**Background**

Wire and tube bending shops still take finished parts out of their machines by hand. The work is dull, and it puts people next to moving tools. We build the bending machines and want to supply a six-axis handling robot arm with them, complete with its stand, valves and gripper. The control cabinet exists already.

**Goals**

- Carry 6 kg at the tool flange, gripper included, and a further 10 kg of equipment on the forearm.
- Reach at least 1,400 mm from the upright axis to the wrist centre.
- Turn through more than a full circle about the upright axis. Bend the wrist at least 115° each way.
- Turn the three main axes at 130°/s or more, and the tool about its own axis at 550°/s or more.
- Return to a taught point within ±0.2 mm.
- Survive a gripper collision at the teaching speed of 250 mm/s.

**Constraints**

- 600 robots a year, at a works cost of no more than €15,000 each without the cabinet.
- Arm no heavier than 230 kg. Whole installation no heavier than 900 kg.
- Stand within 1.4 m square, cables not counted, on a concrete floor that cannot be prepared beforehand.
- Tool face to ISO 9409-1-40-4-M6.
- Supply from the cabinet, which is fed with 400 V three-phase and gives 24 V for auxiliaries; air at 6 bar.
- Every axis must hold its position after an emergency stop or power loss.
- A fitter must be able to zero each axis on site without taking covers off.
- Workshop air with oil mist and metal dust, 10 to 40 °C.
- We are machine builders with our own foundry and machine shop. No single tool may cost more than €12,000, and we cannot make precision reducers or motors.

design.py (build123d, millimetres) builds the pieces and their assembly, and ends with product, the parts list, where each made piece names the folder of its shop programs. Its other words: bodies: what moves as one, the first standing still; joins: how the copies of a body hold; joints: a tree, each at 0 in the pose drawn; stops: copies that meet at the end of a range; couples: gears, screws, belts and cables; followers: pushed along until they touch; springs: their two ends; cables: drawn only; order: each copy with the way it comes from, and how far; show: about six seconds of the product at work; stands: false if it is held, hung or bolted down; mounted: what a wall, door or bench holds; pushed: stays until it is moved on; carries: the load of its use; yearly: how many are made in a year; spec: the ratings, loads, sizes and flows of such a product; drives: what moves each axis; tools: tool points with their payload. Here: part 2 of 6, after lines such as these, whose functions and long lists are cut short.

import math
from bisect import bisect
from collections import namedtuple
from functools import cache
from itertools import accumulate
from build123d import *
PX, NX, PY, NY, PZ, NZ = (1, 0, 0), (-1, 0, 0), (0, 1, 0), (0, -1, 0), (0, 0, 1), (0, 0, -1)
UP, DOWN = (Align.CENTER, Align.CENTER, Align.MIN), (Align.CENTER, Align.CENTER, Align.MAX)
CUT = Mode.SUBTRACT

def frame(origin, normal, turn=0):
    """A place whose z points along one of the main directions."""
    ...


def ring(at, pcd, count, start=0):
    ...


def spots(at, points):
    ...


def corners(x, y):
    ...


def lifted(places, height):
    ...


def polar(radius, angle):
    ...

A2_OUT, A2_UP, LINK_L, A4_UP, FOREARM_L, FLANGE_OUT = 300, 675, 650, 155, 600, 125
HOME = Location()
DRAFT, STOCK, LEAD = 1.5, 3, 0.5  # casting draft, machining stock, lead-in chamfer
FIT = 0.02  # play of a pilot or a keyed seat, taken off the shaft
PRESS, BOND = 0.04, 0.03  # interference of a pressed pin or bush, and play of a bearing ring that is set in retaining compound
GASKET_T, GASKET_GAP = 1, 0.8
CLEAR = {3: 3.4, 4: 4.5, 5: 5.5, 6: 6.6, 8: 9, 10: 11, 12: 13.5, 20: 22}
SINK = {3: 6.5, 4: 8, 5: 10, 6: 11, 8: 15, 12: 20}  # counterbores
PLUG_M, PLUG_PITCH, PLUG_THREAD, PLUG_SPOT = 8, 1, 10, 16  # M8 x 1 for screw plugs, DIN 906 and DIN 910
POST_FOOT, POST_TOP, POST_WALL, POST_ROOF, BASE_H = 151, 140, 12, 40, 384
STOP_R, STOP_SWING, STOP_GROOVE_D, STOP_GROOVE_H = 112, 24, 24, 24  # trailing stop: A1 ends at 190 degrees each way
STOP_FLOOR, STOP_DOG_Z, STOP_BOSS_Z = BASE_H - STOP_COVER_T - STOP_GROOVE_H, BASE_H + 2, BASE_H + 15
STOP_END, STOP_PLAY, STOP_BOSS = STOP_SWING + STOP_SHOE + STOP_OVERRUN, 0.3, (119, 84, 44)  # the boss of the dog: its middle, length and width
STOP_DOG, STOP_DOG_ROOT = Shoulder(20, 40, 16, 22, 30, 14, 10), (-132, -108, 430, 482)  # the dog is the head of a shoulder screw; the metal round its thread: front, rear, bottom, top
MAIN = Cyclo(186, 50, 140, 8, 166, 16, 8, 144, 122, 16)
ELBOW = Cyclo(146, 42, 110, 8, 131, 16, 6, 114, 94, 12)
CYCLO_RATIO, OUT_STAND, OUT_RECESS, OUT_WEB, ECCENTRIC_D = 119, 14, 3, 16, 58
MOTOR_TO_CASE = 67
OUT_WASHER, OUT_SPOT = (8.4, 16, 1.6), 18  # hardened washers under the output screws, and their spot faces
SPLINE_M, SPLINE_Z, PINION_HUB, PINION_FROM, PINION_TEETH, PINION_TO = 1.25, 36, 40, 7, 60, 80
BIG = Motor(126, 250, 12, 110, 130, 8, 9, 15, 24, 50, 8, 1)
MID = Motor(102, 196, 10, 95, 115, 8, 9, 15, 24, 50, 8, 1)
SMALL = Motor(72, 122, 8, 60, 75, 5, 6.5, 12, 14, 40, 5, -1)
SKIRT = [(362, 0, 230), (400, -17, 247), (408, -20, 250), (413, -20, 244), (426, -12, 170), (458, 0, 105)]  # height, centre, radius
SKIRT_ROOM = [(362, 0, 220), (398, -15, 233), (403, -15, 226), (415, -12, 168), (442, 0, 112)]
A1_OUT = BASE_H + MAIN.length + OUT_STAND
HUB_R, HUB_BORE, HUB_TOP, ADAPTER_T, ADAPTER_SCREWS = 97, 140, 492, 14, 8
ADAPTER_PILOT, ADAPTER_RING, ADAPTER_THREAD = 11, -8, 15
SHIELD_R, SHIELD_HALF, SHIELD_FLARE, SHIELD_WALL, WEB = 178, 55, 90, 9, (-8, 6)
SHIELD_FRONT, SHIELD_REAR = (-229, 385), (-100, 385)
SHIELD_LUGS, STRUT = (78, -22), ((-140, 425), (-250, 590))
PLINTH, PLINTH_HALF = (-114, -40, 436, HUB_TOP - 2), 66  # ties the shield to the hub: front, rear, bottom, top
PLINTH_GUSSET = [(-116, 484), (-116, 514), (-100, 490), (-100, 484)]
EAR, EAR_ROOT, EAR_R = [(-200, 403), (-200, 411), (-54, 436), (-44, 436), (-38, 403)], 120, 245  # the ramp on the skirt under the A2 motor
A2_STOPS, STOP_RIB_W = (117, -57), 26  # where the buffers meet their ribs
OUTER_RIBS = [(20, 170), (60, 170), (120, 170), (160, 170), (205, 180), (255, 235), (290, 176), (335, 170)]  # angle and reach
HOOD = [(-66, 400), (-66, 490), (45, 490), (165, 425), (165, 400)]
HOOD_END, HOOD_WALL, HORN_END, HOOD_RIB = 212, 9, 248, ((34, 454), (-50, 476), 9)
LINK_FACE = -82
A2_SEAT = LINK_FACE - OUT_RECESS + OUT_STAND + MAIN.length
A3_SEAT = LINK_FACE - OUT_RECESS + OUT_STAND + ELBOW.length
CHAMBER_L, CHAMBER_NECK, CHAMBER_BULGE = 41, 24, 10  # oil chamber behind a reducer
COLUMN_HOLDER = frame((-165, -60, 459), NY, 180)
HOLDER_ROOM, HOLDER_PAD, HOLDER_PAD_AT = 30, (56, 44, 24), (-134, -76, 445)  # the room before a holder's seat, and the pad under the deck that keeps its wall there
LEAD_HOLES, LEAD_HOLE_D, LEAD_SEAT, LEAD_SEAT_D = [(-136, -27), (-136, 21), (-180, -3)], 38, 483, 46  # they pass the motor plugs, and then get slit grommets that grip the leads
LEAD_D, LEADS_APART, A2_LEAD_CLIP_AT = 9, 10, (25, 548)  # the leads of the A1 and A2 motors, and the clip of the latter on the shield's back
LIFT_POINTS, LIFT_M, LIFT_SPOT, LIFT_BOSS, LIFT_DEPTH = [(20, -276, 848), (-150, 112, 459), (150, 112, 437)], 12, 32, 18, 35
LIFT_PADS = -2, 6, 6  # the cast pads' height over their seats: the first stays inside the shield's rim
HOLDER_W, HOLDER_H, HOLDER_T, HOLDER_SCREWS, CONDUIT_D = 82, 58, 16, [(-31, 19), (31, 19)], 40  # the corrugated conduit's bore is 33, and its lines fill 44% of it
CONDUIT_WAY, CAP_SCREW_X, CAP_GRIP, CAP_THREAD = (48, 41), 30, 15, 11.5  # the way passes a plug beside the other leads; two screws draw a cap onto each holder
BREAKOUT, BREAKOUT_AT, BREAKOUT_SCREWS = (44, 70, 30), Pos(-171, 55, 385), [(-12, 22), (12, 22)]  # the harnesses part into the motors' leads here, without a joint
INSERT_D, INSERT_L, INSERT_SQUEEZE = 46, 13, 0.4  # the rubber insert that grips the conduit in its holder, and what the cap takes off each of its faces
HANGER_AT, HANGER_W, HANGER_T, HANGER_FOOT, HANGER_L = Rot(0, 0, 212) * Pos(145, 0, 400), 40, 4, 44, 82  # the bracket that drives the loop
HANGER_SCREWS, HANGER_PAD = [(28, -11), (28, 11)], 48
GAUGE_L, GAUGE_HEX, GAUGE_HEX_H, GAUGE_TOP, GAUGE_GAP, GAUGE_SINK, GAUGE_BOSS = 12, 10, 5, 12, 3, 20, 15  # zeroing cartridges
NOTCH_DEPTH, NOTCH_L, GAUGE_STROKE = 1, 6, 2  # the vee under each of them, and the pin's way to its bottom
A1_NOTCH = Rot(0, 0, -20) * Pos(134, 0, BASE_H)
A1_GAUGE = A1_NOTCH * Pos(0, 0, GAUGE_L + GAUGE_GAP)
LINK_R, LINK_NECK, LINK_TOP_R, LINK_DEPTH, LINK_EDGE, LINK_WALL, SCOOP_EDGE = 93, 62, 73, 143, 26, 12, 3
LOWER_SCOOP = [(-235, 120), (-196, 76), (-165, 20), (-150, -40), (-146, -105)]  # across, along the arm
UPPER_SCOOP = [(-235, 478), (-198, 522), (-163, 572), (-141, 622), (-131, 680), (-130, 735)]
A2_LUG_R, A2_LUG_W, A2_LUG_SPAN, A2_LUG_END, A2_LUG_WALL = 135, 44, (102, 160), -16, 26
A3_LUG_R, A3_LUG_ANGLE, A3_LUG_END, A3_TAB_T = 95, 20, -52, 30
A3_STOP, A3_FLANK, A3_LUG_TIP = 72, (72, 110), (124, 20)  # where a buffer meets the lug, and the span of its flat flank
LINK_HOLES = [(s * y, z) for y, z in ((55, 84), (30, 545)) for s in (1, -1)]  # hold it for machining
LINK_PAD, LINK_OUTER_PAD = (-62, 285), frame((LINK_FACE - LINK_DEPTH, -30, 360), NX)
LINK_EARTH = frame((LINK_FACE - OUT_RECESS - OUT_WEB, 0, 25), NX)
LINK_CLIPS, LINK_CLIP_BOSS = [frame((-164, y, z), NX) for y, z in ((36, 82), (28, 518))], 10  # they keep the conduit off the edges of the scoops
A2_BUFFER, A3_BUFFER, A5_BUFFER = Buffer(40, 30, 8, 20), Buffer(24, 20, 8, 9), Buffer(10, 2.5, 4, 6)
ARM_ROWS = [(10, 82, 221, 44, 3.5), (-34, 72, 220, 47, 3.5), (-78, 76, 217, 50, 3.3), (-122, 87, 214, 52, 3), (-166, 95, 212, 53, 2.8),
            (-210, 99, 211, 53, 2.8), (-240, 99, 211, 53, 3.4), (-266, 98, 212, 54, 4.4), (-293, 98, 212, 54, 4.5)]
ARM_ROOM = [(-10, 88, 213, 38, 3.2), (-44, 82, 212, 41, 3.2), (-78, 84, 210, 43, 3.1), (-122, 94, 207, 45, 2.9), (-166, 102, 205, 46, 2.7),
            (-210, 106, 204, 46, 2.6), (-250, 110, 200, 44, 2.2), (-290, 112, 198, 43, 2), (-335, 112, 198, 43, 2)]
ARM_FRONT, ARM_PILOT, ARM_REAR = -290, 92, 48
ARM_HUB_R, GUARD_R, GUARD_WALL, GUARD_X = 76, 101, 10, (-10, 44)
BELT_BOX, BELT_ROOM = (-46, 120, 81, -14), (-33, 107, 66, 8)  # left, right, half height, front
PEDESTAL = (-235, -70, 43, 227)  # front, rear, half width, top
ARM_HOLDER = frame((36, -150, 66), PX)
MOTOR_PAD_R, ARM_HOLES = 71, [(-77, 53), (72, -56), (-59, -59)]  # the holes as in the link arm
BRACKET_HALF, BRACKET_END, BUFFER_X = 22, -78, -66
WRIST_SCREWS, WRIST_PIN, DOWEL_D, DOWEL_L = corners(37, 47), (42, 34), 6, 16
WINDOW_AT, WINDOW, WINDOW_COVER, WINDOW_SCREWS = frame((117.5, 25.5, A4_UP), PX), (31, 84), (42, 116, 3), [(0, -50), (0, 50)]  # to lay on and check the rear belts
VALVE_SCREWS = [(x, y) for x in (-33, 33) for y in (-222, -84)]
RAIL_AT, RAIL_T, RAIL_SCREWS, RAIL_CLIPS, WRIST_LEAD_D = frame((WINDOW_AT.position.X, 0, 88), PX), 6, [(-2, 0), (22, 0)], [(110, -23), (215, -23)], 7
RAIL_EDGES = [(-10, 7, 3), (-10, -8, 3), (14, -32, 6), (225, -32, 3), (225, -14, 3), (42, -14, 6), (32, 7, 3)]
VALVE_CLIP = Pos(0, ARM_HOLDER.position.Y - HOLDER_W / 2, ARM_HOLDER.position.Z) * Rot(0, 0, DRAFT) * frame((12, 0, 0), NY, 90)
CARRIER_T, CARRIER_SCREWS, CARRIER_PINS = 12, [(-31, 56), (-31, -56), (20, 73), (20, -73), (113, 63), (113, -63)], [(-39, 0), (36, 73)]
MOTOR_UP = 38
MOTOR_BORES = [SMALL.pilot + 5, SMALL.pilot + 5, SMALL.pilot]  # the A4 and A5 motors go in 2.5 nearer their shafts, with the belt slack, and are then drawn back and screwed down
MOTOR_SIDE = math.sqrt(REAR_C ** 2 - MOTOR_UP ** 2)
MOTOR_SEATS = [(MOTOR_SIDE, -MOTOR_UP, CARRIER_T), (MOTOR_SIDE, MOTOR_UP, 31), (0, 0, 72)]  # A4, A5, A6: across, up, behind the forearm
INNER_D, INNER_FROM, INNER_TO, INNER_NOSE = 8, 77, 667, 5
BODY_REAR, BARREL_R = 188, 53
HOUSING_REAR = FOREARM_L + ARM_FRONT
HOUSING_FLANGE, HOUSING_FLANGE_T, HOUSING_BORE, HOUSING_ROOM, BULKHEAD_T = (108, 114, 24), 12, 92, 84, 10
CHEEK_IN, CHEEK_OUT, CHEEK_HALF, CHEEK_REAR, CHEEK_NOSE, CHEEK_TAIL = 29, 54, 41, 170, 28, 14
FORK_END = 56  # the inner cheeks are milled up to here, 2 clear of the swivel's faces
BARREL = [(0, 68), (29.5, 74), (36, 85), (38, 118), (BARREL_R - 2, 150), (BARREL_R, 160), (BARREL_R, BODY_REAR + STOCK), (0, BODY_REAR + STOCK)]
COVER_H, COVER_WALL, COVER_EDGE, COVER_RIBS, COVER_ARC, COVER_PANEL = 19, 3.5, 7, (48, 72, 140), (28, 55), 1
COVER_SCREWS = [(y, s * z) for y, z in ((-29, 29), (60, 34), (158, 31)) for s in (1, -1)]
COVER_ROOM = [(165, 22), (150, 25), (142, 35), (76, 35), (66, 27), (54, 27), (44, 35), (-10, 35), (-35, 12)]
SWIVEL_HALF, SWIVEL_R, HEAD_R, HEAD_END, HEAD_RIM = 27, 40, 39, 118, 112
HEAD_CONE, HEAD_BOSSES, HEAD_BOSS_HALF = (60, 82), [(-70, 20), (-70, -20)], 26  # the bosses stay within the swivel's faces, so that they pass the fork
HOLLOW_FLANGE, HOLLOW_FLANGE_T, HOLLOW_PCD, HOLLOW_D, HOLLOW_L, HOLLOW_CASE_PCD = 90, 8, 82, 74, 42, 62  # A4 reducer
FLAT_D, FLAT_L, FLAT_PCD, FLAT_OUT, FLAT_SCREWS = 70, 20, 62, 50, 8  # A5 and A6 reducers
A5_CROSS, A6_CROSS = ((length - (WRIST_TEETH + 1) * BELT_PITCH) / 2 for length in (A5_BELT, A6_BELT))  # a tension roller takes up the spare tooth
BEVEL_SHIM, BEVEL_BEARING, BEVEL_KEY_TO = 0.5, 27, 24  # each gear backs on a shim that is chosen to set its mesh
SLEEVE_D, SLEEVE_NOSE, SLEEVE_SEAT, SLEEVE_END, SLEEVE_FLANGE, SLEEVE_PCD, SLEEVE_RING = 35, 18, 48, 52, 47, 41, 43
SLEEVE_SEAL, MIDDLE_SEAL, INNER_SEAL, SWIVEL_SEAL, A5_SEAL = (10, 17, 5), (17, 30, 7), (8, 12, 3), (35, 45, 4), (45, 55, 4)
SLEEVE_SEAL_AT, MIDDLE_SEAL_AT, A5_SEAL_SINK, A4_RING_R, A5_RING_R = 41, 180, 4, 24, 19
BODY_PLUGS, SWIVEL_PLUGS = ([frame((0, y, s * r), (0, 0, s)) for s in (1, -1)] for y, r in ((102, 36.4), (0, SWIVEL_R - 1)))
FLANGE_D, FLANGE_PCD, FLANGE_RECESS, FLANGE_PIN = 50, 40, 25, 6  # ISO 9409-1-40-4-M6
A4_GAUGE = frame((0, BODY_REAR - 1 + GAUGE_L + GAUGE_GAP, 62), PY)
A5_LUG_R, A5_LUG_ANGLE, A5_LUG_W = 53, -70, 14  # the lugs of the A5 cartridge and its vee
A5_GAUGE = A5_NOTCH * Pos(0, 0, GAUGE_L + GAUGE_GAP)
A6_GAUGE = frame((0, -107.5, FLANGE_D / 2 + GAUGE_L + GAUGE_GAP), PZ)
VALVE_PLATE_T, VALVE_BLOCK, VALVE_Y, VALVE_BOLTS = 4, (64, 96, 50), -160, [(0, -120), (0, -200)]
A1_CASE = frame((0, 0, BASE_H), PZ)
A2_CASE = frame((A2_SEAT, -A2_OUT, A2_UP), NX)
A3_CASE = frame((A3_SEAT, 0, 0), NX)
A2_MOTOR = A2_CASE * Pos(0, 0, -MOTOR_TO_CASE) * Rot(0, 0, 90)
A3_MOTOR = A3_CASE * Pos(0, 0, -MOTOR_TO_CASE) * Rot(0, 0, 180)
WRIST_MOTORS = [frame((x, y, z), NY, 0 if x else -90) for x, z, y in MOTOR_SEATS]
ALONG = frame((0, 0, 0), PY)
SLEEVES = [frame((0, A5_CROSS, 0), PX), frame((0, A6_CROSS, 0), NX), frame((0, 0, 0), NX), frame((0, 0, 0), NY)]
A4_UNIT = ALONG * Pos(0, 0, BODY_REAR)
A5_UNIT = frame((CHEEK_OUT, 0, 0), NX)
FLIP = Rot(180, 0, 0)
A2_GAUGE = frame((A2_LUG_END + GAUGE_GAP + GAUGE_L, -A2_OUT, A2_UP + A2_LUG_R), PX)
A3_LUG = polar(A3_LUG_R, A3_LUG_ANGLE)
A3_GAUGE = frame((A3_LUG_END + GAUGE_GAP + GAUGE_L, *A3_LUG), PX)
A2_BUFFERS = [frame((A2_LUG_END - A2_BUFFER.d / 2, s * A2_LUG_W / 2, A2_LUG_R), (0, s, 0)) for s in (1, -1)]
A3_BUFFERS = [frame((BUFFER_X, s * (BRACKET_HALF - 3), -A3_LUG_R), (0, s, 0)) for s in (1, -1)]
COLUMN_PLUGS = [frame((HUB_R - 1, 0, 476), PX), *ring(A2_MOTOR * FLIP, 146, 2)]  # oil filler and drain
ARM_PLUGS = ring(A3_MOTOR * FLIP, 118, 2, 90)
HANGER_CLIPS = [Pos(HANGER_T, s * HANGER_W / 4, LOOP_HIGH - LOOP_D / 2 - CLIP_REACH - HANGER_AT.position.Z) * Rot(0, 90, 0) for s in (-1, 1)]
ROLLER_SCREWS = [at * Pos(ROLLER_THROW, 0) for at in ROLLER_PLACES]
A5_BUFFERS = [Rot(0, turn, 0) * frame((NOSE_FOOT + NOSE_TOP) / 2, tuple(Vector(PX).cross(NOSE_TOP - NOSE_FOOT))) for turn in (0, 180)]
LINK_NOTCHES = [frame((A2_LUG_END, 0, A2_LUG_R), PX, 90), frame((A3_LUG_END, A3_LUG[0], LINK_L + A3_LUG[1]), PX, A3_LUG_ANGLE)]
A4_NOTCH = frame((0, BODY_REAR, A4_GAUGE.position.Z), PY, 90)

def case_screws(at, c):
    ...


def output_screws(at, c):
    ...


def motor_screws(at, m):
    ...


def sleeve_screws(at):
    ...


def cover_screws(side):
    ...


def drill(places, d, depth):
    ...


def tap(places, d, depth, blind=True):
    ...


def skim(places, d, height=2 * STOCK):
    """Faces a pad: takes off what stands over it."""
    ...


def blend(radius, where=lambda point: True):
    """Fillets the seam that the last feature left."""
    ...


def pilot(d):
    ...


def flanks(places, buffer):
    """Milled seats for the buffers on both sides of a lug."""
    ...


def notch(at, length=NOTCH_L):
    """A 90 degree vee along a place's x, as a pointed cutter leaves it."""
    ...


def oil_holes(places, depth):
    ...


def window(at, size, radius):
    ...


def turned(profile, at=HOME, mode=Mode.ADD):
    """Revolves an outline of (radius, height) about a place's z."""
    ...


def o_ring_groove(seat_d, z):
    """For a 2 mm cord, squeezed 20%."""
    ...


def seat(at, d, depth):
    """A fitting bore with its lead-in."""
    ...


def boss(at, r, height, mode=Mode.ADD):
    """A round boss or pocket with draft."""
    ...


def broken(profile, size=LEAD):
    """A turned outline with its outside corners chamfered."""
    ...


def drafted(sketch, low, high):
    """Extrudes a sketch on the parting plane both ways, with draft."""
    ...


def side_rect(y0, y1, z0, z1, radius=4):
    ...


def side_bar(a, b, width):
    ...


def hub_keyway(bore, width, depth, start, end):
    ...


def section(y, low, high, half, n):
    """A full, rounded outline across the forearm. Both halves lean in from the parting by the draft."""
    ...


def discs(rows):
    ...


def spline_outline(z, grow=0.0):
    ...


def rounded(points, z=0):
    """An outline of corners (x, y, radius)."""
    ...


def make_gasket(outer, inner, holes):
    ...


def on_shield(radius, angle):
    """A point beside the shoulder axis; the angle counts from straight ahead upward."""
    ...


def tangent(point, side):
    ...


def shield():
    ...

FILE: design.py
HANGER_SEAT, HANGER_HOLES = HANGER_AT * Pos(HANGER_SCREWS[0][0], 0) * FLIP, [p * FLIP for p in spots(HANGER_AT, HANGER_SCREWS)]
BREAKOUT_SEATS = [p * FLIP for p in spots(BREAKOUT_AT * Pos(0, 0, BREAKOUT[2]), BREAKOUT_SCREWS)]
LIFT_SEATS = [Pos(*at) for at in LIFT_POINTS]


def on_shield_back(x, z):
    """A place on the straight back of the shield, which leans with its outline and with the draft."""
    foot, top = Vector(0, *SHIELD_REAR), Vector(0, *tangent(SHIELD_REAR, -1))
    up = (top - foot).normalized()
    out, lean = up.cross(Vector(PX)), math.tan(math.radians(DRAFT))
    return Plane(foot + up * ((z - foot.Z) / up.Z) + (Vector(PX) - out * lean) * x, -up, out + Vector(PX) * lean).location


A2_LEAD_CLIP = on_shield_back(*A2_LEAD_CLIP_AT)


def stop_rib(a2):
    """The rib that a buffer of the link arm meets flat at this angle of A2. It runs from the hub to the rim."""
    near = A2_LUG_W / 2 + A2_BUFFER.length
    ends = [(HUB_R - 6, near), (SHIELD_R - 7, near), (SHIELD_R - 7, near + STOP_RIB_W), (HUB_R - 6, near + STOP_RIB_W)]
    with BuildSketch(Plane.YZ) as s:
        Polygon(*[on_shield(r, 90 - a2 - math.copysign(math.degrees(math.asin(off / r)), a2)) for r, off in ends], align=None)
    return s.sketch


@cache
def column_room():
    """The hollow under the deck and the hood."""
    with BuildPart() as room:
        loft(discs(SKIRT_ROOM), ruled=True)
        with BuildPart():
            with BuildSketch(Plane.YZ.offset(-HUB_R - 12)) as s:
                Polygon(*[(y, z - 20 * (z < 410)) for y, z in HOOD], align=None)
                offset(amount=-HOOD_WALL - 5, kind=Kind.INTERSECTION)
                fillet(s.vertices().group_by(Axis.Y)[-1], 8)
            extrude(amount=HUB_R + 12 - HOOD_END + HOOD_WALL)
            Cylinder(SKIRT[0][2] - HOOD_WALL - 4, 2 * HUB_TOP, mode=Mode.INTERSECT)
        with BuildSketch(Plane.XY.offset(450)) as dog_boss:
            with Locations((0, -STOP_BOSS[0])):
                SlotOverall(*STOP_BOSS[1:])
        extrude(dog_boss.sketch, 450 - STOP_BOSS_Z, dir=NZ, taper=1, mode=CUT)
        boss(A1_NOTCH * Pos(0, 0, 450 - BASE_H) * FLIP, GAUGE_BOSS, 450 - BASE_H - GAUGE_GAP, CUT)
        boss(HANGER_SEAT * Pos(0, 0, -24), HANGER_PAD / 2, 26, CUT)
        extrude(window(Pos(*HOLDER_PAD_AT), HOLDER_PAD, 10), HOLDER_PAD[2], dir=NZ, taper=1, mode=CUT)
        for at in BREAKOUT_SEATS:
            boss(at * Pos(0, 0, -55), 10, 57, CUT)
        for at in LIFT_SEATS[1:]:
            boss(at, LIFT_BOSS - 3, -LIFT_DEPTH + 1, CUT)
    return room.part


@cache
def column_body():
    ring_part = shield()
    with BuildPart() as column:
        loft(discs(SKIRT), ruled=True)
        with Locations((0, 0, 440)):
            Cylinder(HUB_R, HUB_TOP + STOCK - 440, align=UP)
        blend(6)
        with BuildPart():
            with BuildSketch(Plane.YZ) as s:
                Polygon(*HOOD, align=None)
                fillet([v for v in s.vertices() if v.Y > 410], 10)
            drafted(s.sketch, -HOOD_END, 0)
            Cylinder(SKIRT[0][2] - 2, 2 * HUB_TOP + 20, mode=Mode.INTERSECT)
        with BuildSketch(Plane.YZ.offset(-HOOD_END + 6)) as horn:
            with Locations((52, 440)):
                RectangleRounded(44, 40, 12)
        extrude(amount=HOOD_END - 6 - HORN_END, taper=8)
        blend(3)
        extrude(Pos(1 - HOOD_END, 0, 0) * side_bar(*HOOD_RIB), 6, dir=NX, taper=10)
        with BuildPart():
            with BuildSketch(Plane.YZ.offset(EAR_ROOT)):
                Polygon(*EAR, align=None)
            extrude(amount=EAR_R - EAR_ROOT + 2, dir=PX, taper=DRAFT)
            with Locations((0, SKIRT[2][1])):
                Cylinder(EAR_R, 2 * HUB_TOP, mode=Mode.INTERSECT)
        add(ring_part)
        drafted(side_rect(*PLINTH, 8), -PLINTH_HALF, PLINTH_HALF)
        with BuildSketch(Plane.YZ) as gusset:
            Polygon(*PLINTH_GUSSET, align=None)
        drafted(gusset.sketch, 2 - SHIELD_HALF, SHIELD_HALF - 2)
        hub = frame((0, -A2_OUT, A2_UP), PX)
        for height in (A2_SEAT + MOTOR_TO_CASE + STOCK, A2_SEAT - STOCK):
            boss(hub, HUB_R, height)
            blend(5)
        for angle in SHIELD_LUGS:
            drafted(side_bar(on_shield(SHIELD_R - 1, angle), on_shield(SHIELD_R + 4, angle), 18), 0, SHIELD_HALF - 8)
            drafted(side_bar(on_shield(SHIELD_R - 1, angle), on_shield(SHIELD_R + 3, angle), 8), -10, 0)
        for angle in A2_STOPS:
            drafted(stop_rib(angle), 1 - SHIELD_HALF, 0)
        drafted(side_bar(*STRUT, 12), 5 - SHIELD_HALF, 0)
        for angle, reach in OUTER_RIBS:
            drafted(side_bar(on_shield(HUB_R - 6, angle), on_shield(reach, angle), 10), 0, 38)
        boss(frame((0, A2_GAUGE.position.Y, A2_GAUGE.position.Z), NX), GAUGE_BOSS, -A2_LUG_END - GAUGE_GAP)
        drafted(side_rect(*STOP_DOG_ROOT), -STOP_DOG.m, STOP_DOG.m)
        for (x, y, z), pad in zip(LIFT_POINTS, LIFT_PADS):
            with BuildSketch(Plane.YZ) as lift_boss:
                with Locations((y, z + pad)):
                    Rectangle(2 * LIFT_BOSS, LIFT_DEPTH + pad, align=(Align.CENTER, Align.MAX))
                fillet(lift_boss.vertices().group_by(Axis.Y)[0], LIFT_BOSS - 1 if pad < 0 else 2)  # the one in the shield leaves room for the gauge
                fillet(lift_boss.vertices().group_by(Axis.Y)[-1], 2)
            drafted(lift_boss.sketch, 0, x + math.copysign(LIFT_BOSS, x))
    return column.part


@cache
def column_casting():
    body, room = column_body(), column_room()
    with BuildPart() as column:
        add(body)
        add(room, mode=CUT)
        boss(Pos(0, 0, HUB_TOP + STOCK), HUB_BORE / 2 - STOCK, A1_OUT + OUT_WEB - HUB_TOP, CUT)
        add(oil_chamber(A2_CASE, MAIN), mode=CUT)
    return column.part


def oil_chamber(at, c):
    """The cast room between a reducer and its motor."""
    r, wide = c.pilot / 2 - STOCK, c.pilot / 2 + CHAMBER_BULGE
    with BuildPart(mode=Mode.PRIVATE) as room:
        turned([(0, STOCK), (r, STOCK), (r - 1, -CHAMBER_NECK), (wide, -CHAMBER_NECK - 8), (wide, -CHAMBER_L), (0, -CHAMBER_L)], at)
    return room.part


def drive_seats(case, motor, c, m, pad):
    """Faces, pilots and threads for a reducer and its motor."""
    skim([case], c.od + 10, 45)
    seat(case, c.pilot, c.pilot_l + 2)
    tap(case_screws(case, c), c.m, 3 * c.m)
    skim([motor * FLIP], pad, STOCK + 1)
    seat(motor * FLIP, m.pilot, MOTOR_TO_CASE - CHAMBER_L)
    tap(motor_screws(motor, m), m.m, 17)


def gauge_hole(at, height):
    skim([at], GAUGE_SINK, height)
    tap([at], 6, GAUGE_L + 1, blind=False)


STOP_DOG_AT = frame((0, -STOP_R, STOP_DOG_Z + STOP_DOG.head_h), NZ)
STOP_DOG_HOLE, STOP_DOG_SEAT, STOP_DOG_SPOT = STOP_DOG_AT * Pos(0, 0, -1), STOP_DOG_AT * Pos(0, 0, -STOP_DOG.length), STOP_DOG.head + 2
LEAD_SEATS = spots(Pos(0, 0, LEAD_SEAT), LEAD_HOLES)


def make_column():
    casting, top, under = column_casting(), Pos(0, 0, HUB_TOP), frame((0, 0, A1_OUT - OUT_RECESS), NZ)
    with BuildPart() as column:
        add(casting)
        skim([under], MAIN.od + 6)
        seat(under, MAIN.out, OUT_RECESS)
        skim([top], 2 * HUB_R + 4)
        seat(top, HUB_BORE, HUB_TOP - A1_OUT - OUT_WEB)
        drill([top], ECCENTRIC_D + 4, HUB_TOP - A1_OUT)
        drill(lifted(output_screws(A1_CASE, MAIN), OUT_WEB), CLEAR[8], OUT_WEB)
        tap(ring(top, MAIN.pcd, ADAPTER_SCREWS, 22.5), 8, 19)
        skim([STOP_DOG_HOLE], STOP_DOG_SPOT)
        seat(STOP_DOG_HOLE, STOP_DOG.d, STOP_DOG.length - 1)
        tap([STOP_DOG_SEAT], STOP_DOG.m, STOP_DOG.thread + 3)
        skim(LIFT_SEATS, LIFT_SPOT)
        tap(LIFT_SEATS, LIFT_M, 2 * LIFT_M)
        tap([A2_LEAD_CLIP], 5, SHIELD_WALL + 3, blind=False)
        drive_seats(A2_CASE, A2_MOTOR, MAIN, BIG, 2 * HUB_R + 2)
        skim(COLUMN_PLUGS[:1], PLUG_SPOT)
        oil_holes(COLUMN_PLUGS, 29)
        skim([HANGER_SEAT], HANGER_PAD + 4, 3)
        tap(HANGER_HOLES, 6, 12)
        skim(BREAKOUT_SEATS, 22, 3)
        tap(BREAKOUT_SEATS, 5, 12)
        gauge_hole(A1_GAUGE, 60)
        gauge_hole(A2_GAUGE, 20)
        extrude(holder_room(), HOLDER_H + 2, mode=CUT)
        holder_holes(COLUMN_HOLDER, 12, blind=False)
        skim(LEAD_SEATS, LEAD_SEAT_D)
        drill(LEAD_SEATS, LEAD_HOLE_D, 13)
    return column.part


def holder_outline(at, margin=0):
    with BuildSketch(Plane(at)) as s:
        RectangleRounded(HOLDER_W + 2 * margin, HOLDER_H + 2 * margin, 8 + margin)
    return s.sketch


def conduit_way(at):
    with BuildSketch(Plane(at)) as s:
        SlotOverall(*CONDUIT_WAY)
    return s.sketch


def holder_room():
    """The floor of the room that is milled from above for the column's holder."""
    return window(Pos(COLUMN_HOLDER.position - (4, HOLDER_ROOM / 2, HOLDER_H / 2 + 1)), (HOLDER_W + 26, HOLDER_ROOM), 9)


def holder_holes(at, wall, blind):
    extrude(conduit_way(at), -wall, mode=CUT)
    tap(spots(at, HOLDER_SCREWS), 6, 12, blind)


def holder_half(side):
    """The outline of a holder (1) or of its cap (-1)."""
    with BuildSketch() as s:
        with Locations((0, side * HOLDER_H / 4)):
            Rectangle(HOLDER_W, HOLDER_H / 2)
        fillet([v for v in s.vertices() if abs(v.Y) > 1], 8)
    return s.sketch


def clamp_half(side):
    extrude(holder_half(side), HOLDER_T)
    drill([Pos(0, 0, HOLDER_T)], CONDUIT_D + 1, HOLDER_T)
    seat(FLIP, INSERT_D, INSERT_L)


CAP_SCREWS = [frame((s * CAP_SCREW_X, 0, HOLDER_T / 2), NY) for s in (1, -1)]


def make_conduit_holder():
    with BuildPart() as holder:
        clamp_half(1)
        drill(spots(Pos(0, 0, HOLDER_T), HOLDER_SCREWS), CLEAR[6], HOLDER_T)
        tap(CAP_SCREWS, 5, CAP_THREAD)
    return holder.part


def make_holder_cap():
    heads = lifted(CAP_SCREWS, CAP_GRIP)
    with BuildPart() as cap:
        clamp_half(-1)
        skim(heads, SINK[5], HOLDER_H / 2)
        drill(heads, CLEAR[5], CAP_GRIP)
    return cap.part


def make_harness_bracket():
    with BuildPart() as bracket:
        with BuildSketch(Plane.XZ) as s:
            Polygon((0, 0), (0, -HANGER_L), (HANGER_T, -HANGER_L), (HANGER_T, -HANGER_T), (HANGER_FOOT, -HANGER_T), (HANGER_FOOT, 0), align=None)
            fillet(s.vertices().sort_by_distance((0, 0))[0], 2 * HANGER_T)
            fillet(s.vertices().sort_by_distance((HANGER_T, -HANGER_T))[0], HANGER_T)
        extrude(amount=HANGER_W / 2, both=True)
        drill(spots(HOME, HANGER_SCREWS), CLEAR[6], HANGER_T)
        tap(HANGER_CLIPS, 5, HANGER_T, blind=False)
    return bracket.part


ADAPTER_PROFILE = broken([(BIG.pilot / 2, -ADAPTER_PILOT), (pilot(HUB_BORE) / 2, -ADAPTER_PILOT), (pilot(HUB_BORE) / 2, 0), (MAIN.od / 2, 0), (MAIN.od / 2, ADAPTER_T), (BIG.pilot / 2, ADAPTER_T)])


def make_motor_adapter():
    top = Pos(0, 0, ADAPTER_T)
    with BuildPart() as adapter:
        turned(ADAPTER_PROFILE)
        o_ring_groove(HUB_BORE, ADAPTER_RING)
        drill(ring(top, MAIN.pcd, ADAPTER_SCREWS, 22.5), CLEAR[8], ADAPTER_T)
        tap(ring(top, BIG.pcd, 4, 45), 8, ADAPTER_THREAD)
    return adapter.part


PINION_PROFILE = broken([(BIG.shaft / 2, PINION_FROM), (PINION_HUB / 2, PINION_FROM), (PINION_HUB / 2, PINION_TEETH), (SPLINE_M * (SPLINE_Z / 2 + 1), PINION_TEETH),
                         (SPLINE_M * (SPLINE_Z / 2 + 1), PINION_TO), (BIG.shaft / 2, PINION_TO)])
PINION_KEY_DEPTH = 3.3


def make_pinion():
    with BuildPart() as pinion:
        turned(PINION_PROFILE)
        with BuildSketch(Plane.XY.offset(PINION_TEETH)):
            Circle(SPLINE_M * SPLINE_Z)
            add(spline_outline(0), mode=CUT)
        extrude(amount=PINION_TO - PINION_TEETH, mode=CUT)
        hub_keyway(BIG.shaft, BIG.key, PINION_KEY_DEPTH, 0, PINION_TO)
    return pinion.part


# A spring holds the pin clear of the link. With the cap off, a dial gauge screws onto the M8 x 1 thread, pushes the pin down and reads it as it rides through the vee.
GAUGE_PIN_D, GAUGE_BORE, GAUGE_FLOOR, GAUGE_HEAD, GAUGE_BUSH_L, GAUGE_RELIEF = 3, 5, 1.5, 12, 3, 1.5
GAUGE_SPRING, GAUGE_COLLAR, GAUGE_GUIDE, GAUGE_PROUD, GAUGE_POINT = (3.6, 4.2, 6.5), 4.6, 3.4, 2.5, 80
GAUGE_PROFILE = [(GAUGE_PIN_D / 2, -GAUGE_L), (2.4, -GAUGE_L), (3, 0.6 - GAUGE_L), (3, -2), (2.3, -2), (2.3, 0), (GAUGE_HEAD / 2, 0), (GAUGE_HEAD / 2, GAUGE_HEX_H), (3.3, GAUGE_HEX_H),
                 (3.3, GAUGE_HEX_H + GAUGE_RELIEF), (4, GAUGE_HEX_H + GAUGE_RELIEF), (4, GAUGE_TOP - LEAD), (4 - LEAD, GAUGE_TOP), (GAUGE_BORE / 2, GAUGE_TOP), (GAUGE_BORE / 2, GAUGE_FLOOR), (GAUGE_PIN_D / 2, GAUGE_FLOOR)]
PIN_R, PIN_TIP, PIN_COLLAR = GAUGE_PIN_D / 2 - FIT, GAUGE_STROKE - NOTCH_DEPTH - GAUGE_L - GAUGE_GAP, GAUGE_FLOOR + GAUGE_SPRING[2]

PIN_STOP, PIN_TOP = GAUGE_FLOOR + GAUGE_STROKE + 0.3, GAUGE_TOP + GAUGE_PROUD
PIN_PROFILE = [(0, PIN_TIP), (PIN_R, PIN_TIP + PIN_R / math.tan(math.radians(GAUGE_POINT / 2))), (PIN_R, PIN_STOP), (GAUGE_GUIDE / 2, PIN_STOP), (GAUGE_GUIDE / 2, PIN_COLLAR),
               (GAUGE_COLLAR / 2, PIN_COLLAR), (GAUGE_COLLAR / 2, GAUGE_TOP - GAUGE_BUSH_L), (PIN_R, GAUGE_TOP - GAUGE_BUSH_L), (PIN_R, PIN_TOP), (0, PIN_TOP)]


def hexagon(across):
    with BuildSketch() as s:
        RegularPolygon(across / 2, 6, major_radius=False)
    return s.sketch


def make_gauge_cartridge():
    with BuildPart() as cartridge:
        turned(GAUGE_PROFILE)
        with BuildSketch():
            Circle(GAUGE_HEAD)
            add(hexagon(GAUGE_HEX), mode=CUT)
        extrude(amount=GAUGE_HEX_H, mode=CUT)
    return cartridge.part


def make_gauge_pin():
    with BuildPart() as pin:
        turned(PIN_PROFILE)
    return pin.part


# Link arm

def link_outline(x, inset=0):
    low, high = LINK_R - inset, LINK_NECK - inset
    lean = math.degrees(math.asin((low - high) / LINK_L))
    a, b = polar(low, lean), Vector(*polar(high, lean)) + Vector(0, LINK_L)
    with BuildSketch(Plane.YZ.offset(x)) as s:
        with BuildLine():
            Line(a, b)
            ThreePointArc(b, (0, LINK_L + high), (-b.X, b.Y))
            Line((-b.X, b.Y), (-a[0], a[1]))
            ThreePointArc((-a[0], a[1]), (0, -low), a)
        make_face()
    return s.sketch


@cache
def link_bar(wall=0):
    """The arm's outside, or with a wall the room in it."""
    with BuildPart() as bar:
        extrude(link_outline(LINK_FACE - wall, wall), LINK_DEPTH - 2 * wall, dir=NX, taper=DRAFT)
        fillet(bar.faces().sort_by(Axis.X)[0].edges(), LINK_EDGE - wall)
    return bar.part


@cache
def link_scoops():
    with BuildPart() as scoops:
        for curve in (LOWER_SCOOP, UPPER_SCOOP):
            with BuildSketch(Plane.XZ):
                with BuildLine():
                    Spline(*curve)
                    Polyline(curve[-1], (-260, curve[-1][1]), (-260, curve[0][1]), curve[0])
                make_face()
            extrude(amount=LINK_R + 15, both=True)
    return scoops.part


def mirrored(half):
    return half + [(x, -y) for x, y in reversed(half)]


def a3_lug_half():
    """Half the outline of the A3 lug, along its radius. A buffer of the forearm meets its flank flat."""
    reach = BRACKET_HALF - 3 + A3_BUFFER.length
    flank = [Vector(along, reach).rotate(Axis.Z, A3_STOP - 90 - A3_LUG_ANGLE) for along in A3_FLANK]
    return [(p.X, p.Y) for p in flank] + [(A3_LUG_TIP[0], -A3_LUG_TIP[1])]


@cache
def link_body():
    bar, face = link_bar(), frame((LINK_FACE, 0, 0), PX)
    with BuildPart() as link:
        add(bar)
        boss(face * Pos(0, LINK_L), LINK_TOP_R, -90)
        blend(3)
        boss(face * Pos(*LINK_PAD), 9, 10)
        boss(LINK_OUTER_PAD, 9, 4)
        for z, c in ((0, MAIN), (LINK_L, ELBOW)):
            boss(face * Pos(0, z), c.out / 2 + 10, STOCK)
        extrude(window(face * Pos(0, sum(A2_LUG_SPAN) / 2, -1), (A2_LUG_W + 6, A2_LUG_SPAN[1] - A2_LUG_SPAN[0]), 6), A2_LUG_END + 3 - LINK_FACE, taper=DRAFT)
        blend(6)
        top, (heel, toe, tip) = Plane(face * Pos(0, LINK_L) * Rot(0, 0, A3_LUG_ANGLE)), a3_lug_half()
        with BuildSketch(top):
            Polygon(*mirrored([(LINK_TOP_R - 30, toe[1]), toe, tip]), align=None)
            offset(amount=6)
        extrude(amount=-A3_TAB_T, taper=DRAFT)
        with BuildSketch(top.offset(-1)) as lug:
            Polygon(*mirrored([heel, toe, tip]), align=None)
            fillet(lug.vertices(), 3)
        extrude(amount=A3_LUG_END + 3 - LINK_FACE, taper=DRAFT)
        blend(4)
    return link.part


@cache
def link_room():
    bar = link_bar(LINK_WALL)
    with BuildPart() as room:
        add(bar)
        for z, r in ((0, LINK_R), (LINK_L, LINK_TOP_R)):
            boss(frame((LINK_FACE, 0, z), NX), r + 2, OUT_RECESS + OUT_WEB + 2, CUT)
        turned([(0, 0), (LINK_TOP_R - LINK_WALL - 3, 0), (LINK_TOP_R - LINK_WALL - 1, 70), (0, 70)], frame((LINK_FACE - OUT_RECESS - OUT_WEB - 2, 0, LINK_L), NX))
        with BuildSketch(Plane.XZ):
            low, high = A2_LUG_SPAN
            Polygon((LINK_FACE, low - 12), (LINK_FACE - A2_LUG_WALL, low + 4), (LINK_FACE - A2_LUG_WALL, high + 8), (LINK_FACE, high + 50), align=None)
        extrude(amount=LINK_R, both=True, mode=CUT)
        for at in LINK_CLIPS:
            boss(at * Pos(0, 0, at.position.X - LINK_FACE), LINK_CLIP_BOSS + 1, LINK_FACE - at.position.X + 2, CUT)
    return room.part


@cache
def link_casting():
    body, room, scoops = link_body(), link_room(), link_scoops()
    with BuildPart() as link:
        add(body)
        add(room, mode=CUT)
        add(scoops, mode=CUT)
        fillet(link.faces().filter_by(GeomType.EXTRUSION).filter_by(lambda f: f.center().X < LINK_FACE - A3_TAB_T - 10).edges(), SCOOP_EDGE)
    return link.part


def link_screws():
    return [lifted(output_screws(at, c), OUT_WEB) for at, c in ((frame((A2_SEAT, 0, 0), NX), MAIN), (frame((A3_SEAT, 0, LINK_L), NX), ELBOW))]


def make_link_arm():
    casting = link_casting()
    with BuildPart() as link:
        add(casting)
        for z, c, screws in zip((0, LINK_L), (MAIN, ELBOW), link_screws()):
            face = frame((LINK_FACE + 1, 0, z), PX)
            skim([face], c.out + 21, STOCK)
            seat(face, c.out, OUT_RECESS + 1)
            skim(screws, OUT_SPOT, 3)
            drill(screws, CLEAR[8], OUT_WEB)
        skim([LINK_EARTH], SINK[8], 3)
        tap([LINK_EARTH], 5, 8.5)
        skim(LINK_NOTCHES, 100)
        flanks(A2_BUFFERS, A2_BUFFER)
        skim(LINK_CLIPS, 2 * LINK_CLIP_BOSS, 3)
        tap(LINK_CLIPS, 5, 10)
        drill(spots(frame((LINK_FACE, 0, 0), PX), LINK_HOLES), CLEAR[6], LINK_WALL)
        tap(A2_BUFFERS[:1], A2_BUFFER.m, A2_LUG_W, blind=False)
        for at in LINK_NOTCHES:
            notch(at)
    return link.part


# Forearm

def belt_room_outline(y):
    left, right, half, _ = BELT_ROOM
    with BuildSketch(Plane(frame((0, y, A4_UP), PY))) as s:
        with Locations(((left + right) / 2, 0)):
            RectangleRounded(right - left, 2 * half, 34)
    return s.sketch


@cache
def arm_room():
    with BuildPart() as room:
        loft([section(*row) for row in ARM_ROOM])
        extrude(belt_room_outline(BELT_ROOM[3]), ARM_REAR + 45 - BELT_ROOM[3])
        with Locations(frame((0, 0, A4_UP), PY)):
            Cylinder(14, 40)
    return room.part


@cache
def arm_body():
    left, right, half, front = BELT_BOX
    with BuildPart() as arm:
        loft([section(*row) for row in ARM_ROWS])
        with BuildPart():
            drafted(side_rect(front, ARM_REAR + 2 * STOCK, A4_UP - half, A4_UP + half, 1), left, right)
            extrude(carrier_outline(frame((0, front - 1, A4_UP), PY)), 100, mode=Mode.INTERSECT)
        blend(2)
        hub = frame((0, 0, 0), PX)
        boss(hub, ARM_HUB_R, A3_SEAT + MOTOR_TO_CASE - STOCK)
        boss(hub, MOTOR_PAD_R + 1, A3_SEAT + MOTOR_TO_CASE + STOCK)
        drafted(side_rect(-36, 36, 56, 92), A3_SEAT + 1, A3_SEAT + MOTOR_TO_CASE - STOCK - 1)
        drafted(side_bar([0.7 * v for v in ARM_HOLES[1]], ARM_HOLES[1], 24), -7, 7)
        boss(hub, ARM_HUB_R, A3_SEAT - STOCK)
        with BuildPart():
            r, slope = GUARD_R - GUARD_WALL, math.tan(math.radians(DRAFT))
            low, high = GUARD_X
            turned([(ARM_HUB_R - 5, -2), (r - 2, -2), (r - 1.5, low), (GUARD_R + low * slope, low), (GUARD_R, 0), (GUARD_R - high * slope, high), (r, high), (r - 1.5, 8), (ARM_HUB_R - 5, 8)], hub)
            with BuildSketch(Plane.YZ) as sector:
                Polygon((0, 0), (-130, 42), (-130, -130), (15, -130), (15, 0), align=None)
            with BuildPart(mode=Mode.INTERSECT):
                drafted(sector.sketch, -60, 60)
        drafted(side_bar((-ARM_HUB_R - 2, 26), (-GUARD_R + 8, 30), 11), -46, 42)
        with BuildSketch(Plane.YZ) as gusset:
            Polygon((-60, 20), (-98, 28), (-205, 112), (-40, 112), align=None)
        for side in (-7, 7):
            drafted(gusset.sketch, side, 0)
            blend(3, lambda point: point.Z > 80 and abs(point.X) > 5)
        drafted(side_rect(-BRACKET_HALF, BRACKET_HALF, -A3_LUG_R - 16, -ARM_HUB_R - 3), BRACKET_END, 8)
        drafted(side_rect(2 - BRACKET_HALF, BRACKET_HALF - 2, -A3_LUG_R, -ARM_HUB_R + 8), A3_SEAT + 1, 7)
        drafted(side_bar((0.7 * A3_LUG[0], 0.7 * A3_LUG[1]), A3_LUG, 2 * GAUGE_BOSS + 2), A3_SEAT + 1, 6)
        boss(frame((0, *A3_LUG), NX), GAUGE_BOSS, -A3_LUG_END - GAUGE_GAP)
        y, z = ARM_HOLDER.position.Y, ARM_HOLDER.position.Z
        drafted(side_rect(y - HOLDER_W / 2, y + HOLDER_W / 2, z - HOLDER_H / 2, z + HOLDER_H / 2 + 35, 8), 0, ARM_HOLDER.position.X + 2)
        with BuildPart():
            drafted(side_rect(PEDESTAL[0], PEDESTAL[1], A4_UP, PEDESTAL[3] + STOCK), -PEDESTAL[2], PEDESTAL[2])
        blend(4)
    return arm.part


def carrier_outline(at):
    left, right, half, _ = BELT_BOX
    lean = math.tan(math.radians(DRAFT))
    with BuildSketch(Plane(at)) as s:
        points = [(left + 0.5, half - 0.5 + left * lean), (0, half - 0.5), (right - 0.5, half - 0.5 - right * lean)]
        Polygon(*points, *[(x, -y) for x, y in reversed(points)], align=None)
        fillet([v for v in s.vertices() if v.X < -1], 24)
        fillet([v for v in s.vertices() if v.X > right - 1], 10)
    return s.sketch


@cache
def arm_casting():
    body, room = arm_body(), arm_room()
    with BuildPart() as arm:
        add(body)
        add(room, mode=CUT)
        add(oil_chamber(A3_CASE, ELBOW), mode=CUT)
    return arm.part


ARM_NOSE, ARM_TAIL, ARM_TOP = frame((0, ARM_FRONT, A4_UP), NY), frame((0, ARM_REAR, A4_UP), PY), Pos(0, 0, PEDESTAL[3])
REAR_BEARING, REAR_BEARING_L, WINDOW_DEPTH = 37, 7, 14


def window_seat():
    return window(WINDOW_AT * Pos(8, 0), (WINDOW_COVER[0] + 18, WINDOW_COVER[1] + 2), 8)


def make_belt_cover():
    with BuildPart() as cover:
        extrude(window(HOME, WINDOW_COVER, 8), WINDOW_COVER[2])
        drill(spots(Pos(0, 0, WINDOW_COVER[2]), WINDOW_SCREWS), CLEAR[4], WINDOW_COVER[2])
    return cover.part


def make_belt_gasket():
    outer, inner = ([(x, y, 8) for x, y in corners(size[0] / 2, size[1] / 2)] for size in (WINDOW_COVER, WINDOW))
    return make_gasket(outer, inner, WINDOW_SCREWS)


def rail_seat():
    return window(RAIL_AT * Pos(17, 0), (82, 36), 8)


def make_lead_rail():
    top = Pos(0, 0, RAIL_T)
    with BuildPart() as rail:
        extrude(rounded(RAIL_EDGES), RAIL_T, dir=PZ)
        drill(spots(top, RAIL_SCREWS), CLEAR[5], RAIL_T)
        tap(spots(top, RAIL_CLIPS), 5, RAIL_T, blind=False)
    return rail.part


def make_forearm():
    casting = arm_casting()
    with BuildPart() as arm:
        add(casting)
        drive_seats(A3_CASE, A3_MOTOR, ELBOW, MID, 2 * MOTOR_PAD_R + 2)
        drill(spots(frame((8, 0, 0), PX), ARM_HOLES), CLEAR[6], 16)
        oil_holes(ARM_PLUGS, 29)
        gauge_hole(A3_GAUGE, 50)
        skim([ARM_NOSE], 200)
        seat(ARM_NOSE, ARM_PILOT, 6)
        tap(spots(ARM_NOSE, WRIST_SCREWS), 6, 15)
        drill(spots(ARM_NOSE, [WRIST_PIN]), DOWEL_D, DOWEL_L / 2 + 1)
        with Locations(ARM_TAIL * Pos(37, 0)):
            Box(190, 180, 10, align=UP, mode=CUT)
        tap(spots(ARM_TAIL, CARRIER_SCREWS), 5, 12)
        drill(spots(ARM_TAIL, CARRIER_PINS), DOWEL_D, DOWEL_L / 2 + 1)
        extrude(window_seat(), 4, mode=CUT)
        extrude(window(WINDOW_AT, WINDOW, 8), -WINDOW_DEPTH, mode=CUT)
        tap(spots(WINDOW_AT, WINDOW_SCREWS), 4, 9)
        extrude(rail_seat(), 4, mode=CUT)
        tap(spots(RAIL_AT, RAIL_SCREWS), 5, 12)
        tap([VALVE_CLIP], 5, 10)
        bulkhead = frame((0, BELT_ROOM[3], A4_UP), PY)
        seat(bulkhead, REAR_BEARING + BOND, REAR_BEARING_L)
        drill([bulkhead], REAR_BEARING - 4, 20)
        with Locations(ARM_TOP * Pos(0, (PEDESTAL[0] + PEDESTAL[1]) / 2)):
            Box(100, PEDESTAL[1] - PEDESTAL[0] + 4, 10, align=UP, mode=CUT)
        tap(spots(ARM_TOP, VALVE_SCREWS), 6, 14)
        drill(spots(ARM_TOP, VALVE_BOLTS), CLEAR[5], 5)
        extrude(holder_outline(ARM_HOLDER, 1), HOLDER_ROOM, mode=CUT)
        holder_holes(ARM_HOLDER, ARM_HOLDER.position.X + 10, blind=True)
        flanks(A3_BUFFERS, A3_BUFFER)
        tap(A3_BUFFERS[:1], A3_BUFFER.m, 2 * BRACKET_HALF - 6, blind=False)
    return arm.part


@cache
def carrier_casting():
    with BuildPart() as carrier:
        extrude(carrier_outline(frame((0, -2, 0), PY)), CARRIER_T + 4, taper=DRAFT)
        for x, z, height in MOTOR_SEATS[1:]:
            with BuildSketch(Plane(frame((x, CARRIER_T + 2, z), PY))):
                RectangleRounded(SMALL.square + 1, SMALL.square + 1, 9)
            extrude(amount=height - CARRIER_T, taper=DRAFT)
        with BuildSketch(Plane(frame((MOTOR_SIDE / 2, CARRIER_T + 2, MOTOR_UP / 2), PY))):
            RectangleRounded(30, SMALL.square - MOTOR_UP - 2, 3)
        extrude(amount=MOTOR_SEATS[1][2] - CARRIER_T - 3, taper=DRAFT)
        for x, z, height in MOTOR_SEATS:
            boss(frame((x, height + 2, z), NY), SMALL.pilot / 2 - 2, height + 4, CUT)
    return carrier.part


def carrier_pad():
    """The milled field round the lowest motor."""
    x, z, height = MOTOR_SEATS[0]
    with BuildSketch(Plane(frame((x + 15, height, z - 15), PY))) as s:
        RectangleRounded(SMALL.square + 32, SMALL.square + 32, 6)
    return s.sketch


def make_motor_carrier():
    casting = carrier_casting()
    with BuildPart() as carrier:
        add(casting)
        skim([frame((0, 0, 0), NY)], 400)
        extrude(carrier_pad(), 3, mode=CUT)
        for at, (x, z, height), bore in zip(WRIST_MOTORS, MOTOR_SEATS, MOTOR_BORES):
            if height > CARRIER_T:
                with Locations(at * FLIP):
                    Box(SMALL.square + 2, SMALL.square + 2, 3, align=UP, mode=CUT)
            seat(at * FLIP, bore, height)
            tap(motor_screws(at, SMALL), 5, 12, blind=height > CARRIER_T)
        screws = spots(frame((0, CARRIER_T - 6, 0), PY), CARRIER_SCREWS)
        skim(screws, SINK[5], 30)
        drill(screws, CLEAR[5], CARRIER_T - 6)
        drill([p * FLIP for p in spots(ALONG, CARRIER_PINS)], DOWEL_D, DOWEL_L / 2 + 1)
    return carrier.part


# In-line wrist. The housing is built about z, counted from the wrist centre.

BULKHEAD = BODY_REAR + HOLLOW_L
A4_SEAL = (HOLLOW_FLANGE, 100, 7)
HOUSING_GAUGE = Pos(0, -A4_GAUGE.position.Z, A4_GAUGE.position.Y + 1)


@cache
def housing_room():
    with BuildPart() as room:
        boss(Pos(0, 0, HOUSING_REAR + 6), HOUSING_ROOM / 2, BULKHEAD + BULKHEAD_T - HOUSING_REAR - 4)
        boss(Pos(0, 0, BODY_REAR - 1), HOUSING_BORE / 2 - 2, HOLLOW_L - 3)
    return room.part


@cache
def housing_casting():
    front, rear, room = BODY_REAR - 1, HOUSING_REAR, housing_room()
    with BuildPart() as housing:
        with BuildSketch(Plane.XY.offset(rear + 6)) as flange:
            width, height, radius = HOUSING_FLANGE
            half = [(x, height / 2 - abs(x) * math.tan(math.radians(DRAFT))) for x in (width / 2, 0, -width / 2)]
            Polygon(*half, *[(-x, -y) for x, y in half], align=None)
            fillet([v for v in flange.vertices() if abs(v.X) > 1], radius)
        extrude(amount=-HOUSING_FLANGE_T - 7)
        turned([(0, rear - 5), (BARREL_R - 3, rear - 5), (BARREL_R - 3, BULKHEAD + 30), (BARREL_R, BULKHEAD + 12), (BARREL_R, front), (0, front)])
        with BuildSketch(Plane.XY.offset(front)):
            SlotCenterPoint((0, -A4_GAUGE.position.Z + 5), (0, -A4_GAUGE.position.Z), 16)
        extrude(amount=A4_GAUGE.position.Y + 1 - front)
        add(room, mode=CUT)
    return housing.part


def make_wrist_housing():
    casting, mouth, flange = housing_casting(), frame((0, 0, BODY_REAR + 1), NZ), Pos(0, 0, HOUSING_REAR)
    with BuildPart() as housing:
        add(casting)
        skim([mouth, flange * Pos(0, 0, 4)], 200)
        turned([(ARM_PILOT / 2 - FIT / 2, 0), (100, 0), (100, 4), (ARM_PILOT / 2 - FIT / 2 - LEAD, 4), (ARM_PILOT / 2 - FIT / 2, 4 - LEAD)], flange, CUT)
        seat(mouth, A4_SEAL[1], A4_SEAL[2])
        drill([mouth], HOUSING_BORE, HOLLOW_L - 3)
        seat(frame((0, 0, BULKHEAD - 2), NZ), HOLLOW_D, 2)
        wall = Pos(0, 0, BULKHEAD + BULKHEAD_T)
        skim([wall], 76)
        drill([wall], 40, BULKHEAD_T)
        drill(ring(wall, HOLLOW_CASE_PCD, 8, 22.5), CLEAR[4], BULKHEAD_T)
        screws = spots(frame((0, 0, HOUSING_REAR - HOUSING_FLANGE_T - 1), NZ), WRIST_SCREWS)
        drill(screws, CLEAR[6], HOUSING_FLANGE_T + 1)
        drill([flange * Pos(WRIST_PIN[0], -WRIST_PIN[1])], DOWEL_D, DOWEL_L / 2 + 1)
        tap([HOUSING_GAUGE], 6, GAUGE_L + 3, blind=False)
    return housing.part


def cheek_outline(lean, rear):
    with BuildSketch(Plane.YZ) as s:
        half = [(lean - CHEEK_HALF, CHEEK_HALF), (rear - lean, CHEEK_HALF)]
        Polygon(*[(y, -z) for y, z in half], (rear, 0), *half[::-1], (-CHEEK_HALF, 0), align=None)
        fillet([v for v in s.vertices() if v.X < 0 and abs(v.Y) > 1], CHEEK_NOSE)
        fillet([v for v in s.vertices() if v.X > rear - 2 and abs(v.Y) > 1], CHEEK_TAIL)
    return s.sketch


@cache
def wrist_body_casting():
    lean = CHEEK_HALF * math.tan(math.radians(DRAFT))
    with BuildPart() as body:
        for side, inside, rear in [(s, *step) for s in (1, -1) for step in ((CHEEK_IN + 0.5, CHEEK_REAR), (CHEEK_IN - STOCK, FORK_END))]:
            with BuildPart():
                extrude(cheek_outline(lean, rear), 70, dir=(side, 0, 0))
                with BuildSketch(Plane.XZ):
                    half = [(inside, 0), (inside + lean, CHEEK_HALF + 1), (CHEEK_OUT + STOCK - lean, CHEEK_HALF + 1), (CHEEK_OUT + STOCK, 0)]
                    Polygon(*[(side * x, z) for x, z in half + [(x, -z) for x, z in half[2:0:-1]]], align=None)
                extrude(amount=2 * CHEEK_REAR, both=True, mode=Mode.INTERSECT)
        turned(BARREL, ALONG)
        with BuildSketch(Plane.XY.offset(BARREL_R - 8)):
            with Locations((0, BODY_REAR + STOCK - 6)):  # the lug of the A4 vee, faced with the rear
                RectangleRounded(16, 12, 2)
        extrude(amount=A4_GAUGE.position.Z + 14 - BARREL_R, taper=DRAFT)
        x, y, z = A5_GAUGE.position
        extrude(window(frame((x + GAUGE_L / 2 - 1, y, 2 - CHEEK_HALF), NZ), (GAUGE_L + 2, A5_LUG_W + 2), 2), 9 - z - CHEEK_HALF, taper=DRAFT)
    return body.part


BODY_ROOM, BODY_ROOM_END, MIDDLE_BEARING, NOSE_BEARING = 33.5, 83, (17, 35, 10), (INNER_NOSE, 16, 5)
MIDDLE_BEARING_GAP = 0.2  # the gear's thrust holds the outer ring against the A4 reducer's nose, and the seat's floor stays clear of it
BODY_SEAT_L = BODY_REAR - A5_CROSS - BEVEL_BEARING + MIDDLE_BEARING_GAP


def sleeve_seat(at, top, end):
    """The bore, recess and threads for a bevel gear's sleeve."""
    skim([at * Pos(0, 0, SLEEVE_SEAT)], SLEEVE_FLANGE + 1, top - SLEEVE_SEAT)
    seat(at * Pos(0, 0, SLEEVE_SEAT), SLEEVE_D, SLEEVE_SEAT - end)
    tap(sleeve_screws(at), 3, 7)


def fork_room():
    """The milled room between the cheeks."""
    front, rear = -CHEEK_HALF - 14, FORK_END + 11
    return window(Pos(0, (front + rear) / 2), (2 * CHEEK_IN, rear - front), 11)


def make_wrist_body():
    casting = wrist_body_casting()
    with BuildPart() as body:
        add(casting)
        skim([A4_UNIT], 200)
        extrude(fork_room(), CHEEK_HALF + 1, both=True, mode=CUT)
        for side in (1, -1):
            skim([frame((side * CHEEK_OUT, A6_CROSS, 0), (side, 0, 0))], 400)
            tap(cover_screws(side), 4, 10)
        seat(A4_UNIT, MIDDLE_BEARING[1], BODY_SEAT_L)
        drill([A4_UNIT], BODY_ROOM, BODY_REAR - BODY_ROOM_END)
        drill([A4_UNIT], NOSE_BEARING[1] + BOND, BODY_REAR - INNER_FROM)
        drill([A4_UNIT], NOSE_BEARING[1] - 3, BODY_REAR - INNER_FROM + 0.6)
        tap(ring(A4_UNIT, HOLLOW_PCD, 12, 15), 3, 8)
        for at in SLEEVES[:3]:
            sleeve_seat(at, CHEEK_OUT, 5)
        seat(A5_UNIT * FLIP, FLAT_D, FLAT_L)
        seat(A5_UNIT * Pos(0, 0, FLAT_L) * FLIP, A5_SEAL[1], A5_SEAL_SINK)
        drill([A5_UNIT * FLIP], FLAT_OUT, CHEEK_OUT)
        tap(ring(A5_UNIT * Pos(0, 0, FLAT_L) * FLIP, FLAT_PCD, FLAT_SCREWS, 22.5), 3, 8, blind=False)
        tap(ROLLER_SCREWS, 4, 9)
        tap(A5_BUFFERS, 4, 7)
        oil_holes(lifted(BODY_PLUGS, 1), 23)
        notch(A4_NOTCH)
        skim([A5_GAUGE], A5_LUG_W + 2, 3)
        tap([A5_GAUGE], 6, GAUGE_L + GAUGE_GAP, blind=False)
    return body.part


COVER_EDGES = [(-CHEEK_HALF, -CHEEK_HALF, CHEEK_NOSE), (CHEEK_REAR, -CHEEK_HALF, CHEEK_TAIL), (CHEEK_REAR, CHEEK_HALF, CHEEK_TAIL), (-CHEEK_HALF, CHEEK_HALF, CHEEK_NOSE)]
COVER_INSIDE = [(y, -z, 6) for y, z in COVER_ROOM[::-1]] + [(y, z, 6) for y, z in COVER_ROOM]
COVER_GASKET = COVER_EDGES, COVER_INSIDE, COVER_SCREWS


def make_cover_gasket():
    return make_gasket(*COVER_GASKET)


@cache
def cover_room():
    with BuildPart() as pocket:
        extrude(rounded(COVER_INSIDE, -2), COVER_H + 2 - COVER_WALL, dir=PZ, taper=DRAFT)
        fillet(pocket.edges().group_by(Axis.Z)[-1], 2)
    return pocket.part


@cache
def cover_casting():
    room = cover_room()
    with BuildPart() as cover:
        extrude(rounded(COVER_EDGES, -2), COVER_H + 2, dir=PZ, taper=DRAFT)
        fillet(cover.edges().group_by(Axis.Z)[-1], COVER_EDGE)
        for y in COVER_RIBS:
            with BuildSketch(Plane.XY.offset(COVER_H - 2)):
                with Locations((y, 0)):
                    SlotOverall(2 * CHEEK_HALF - 16, 8, rotation=90)
            extrude(amount=4, taper=20)
        extrude(window(Pos(sum(COVER_RIBS[:2]) / 2, 0, COVER_H - 1), (COVER_RIBS[1] - COVER_RIBS[0], 2 * CHEEK_HALF - 26), 1), 1 + COVER_PANEL, taper=20)
        with BuildSketch(Plane.XY.offset(COVER_H - 2)):
            with BuildLine(mode=Mode.PRIVATE) as nose:
                CenterArc((0, 0), COVER_ARC[0], 180 - COVER_ARC[1], 2 * COVER_ARC[1])
            SlotArc(nose.edges()[0], 8)
        extrude(amount=4, taper=20)
        add(room, mode=CUT)
    return cover.part


COVER_GRIP = 12


def make_wrist_cover():
    casting = cover_casting()
    with BuildPart() as cover:
        add(casting)
        skim([Pos(0, 0, GASKET_GAP) * FLIP], 400)
        screws = spots(Pos(0, 0, COVER_GRIP), COVER_SCREWS)
        skim(screws, SINK[4], COVER_H)
        drill(screws, CLEAR[4], COVER_GRIP)
    return cover.part


@cache
def swivel_casting():
    start, end = HEAD_CONE
    with BuildPart() as swivel:
        for side in (1, -1):
            boss(frame((0, 0, 0), (side, 0, 0)), SWIVEL_R, SWIVEL_HALF + 2)
        turned([(0, 20), (SWIVEL_HALF - 0.2, 20), (SWIVEL_HALF - 0.2, start), (HEAD_R, end), (HEAD_R, HEAD_RIM - 1), (HEAD_R + 1, HEAD_RIM), (HEAD_R + 1, HEAD_END + 2), (0, HEAD_END + 2)], SLEEVES[3])
        with Locations(A6_GAUGE * Pos(0, 0, 2)):
            Cylinder(7, 10, align=DOWN)
        for y, z in HEAD_BOSSES:
            for side in (1, -1):
                boss(frame((0, y, z), (side, 0, 0)), 7, HEAD_BOSS_HALF)
        drafted(side_bar(polar(SWIVEL_R - 10, A5_LUG_ANGLE), polar(A5_LUG_R, A5_LUG_ANGLE), A5_LUG_W), -SWIVEL_HALF - 2, 0)
    return swivel.part

SWIVEL_BEARING, A6_SEAL = (35, 44, 5), (FLANGE_D, FLAT_D, 5)
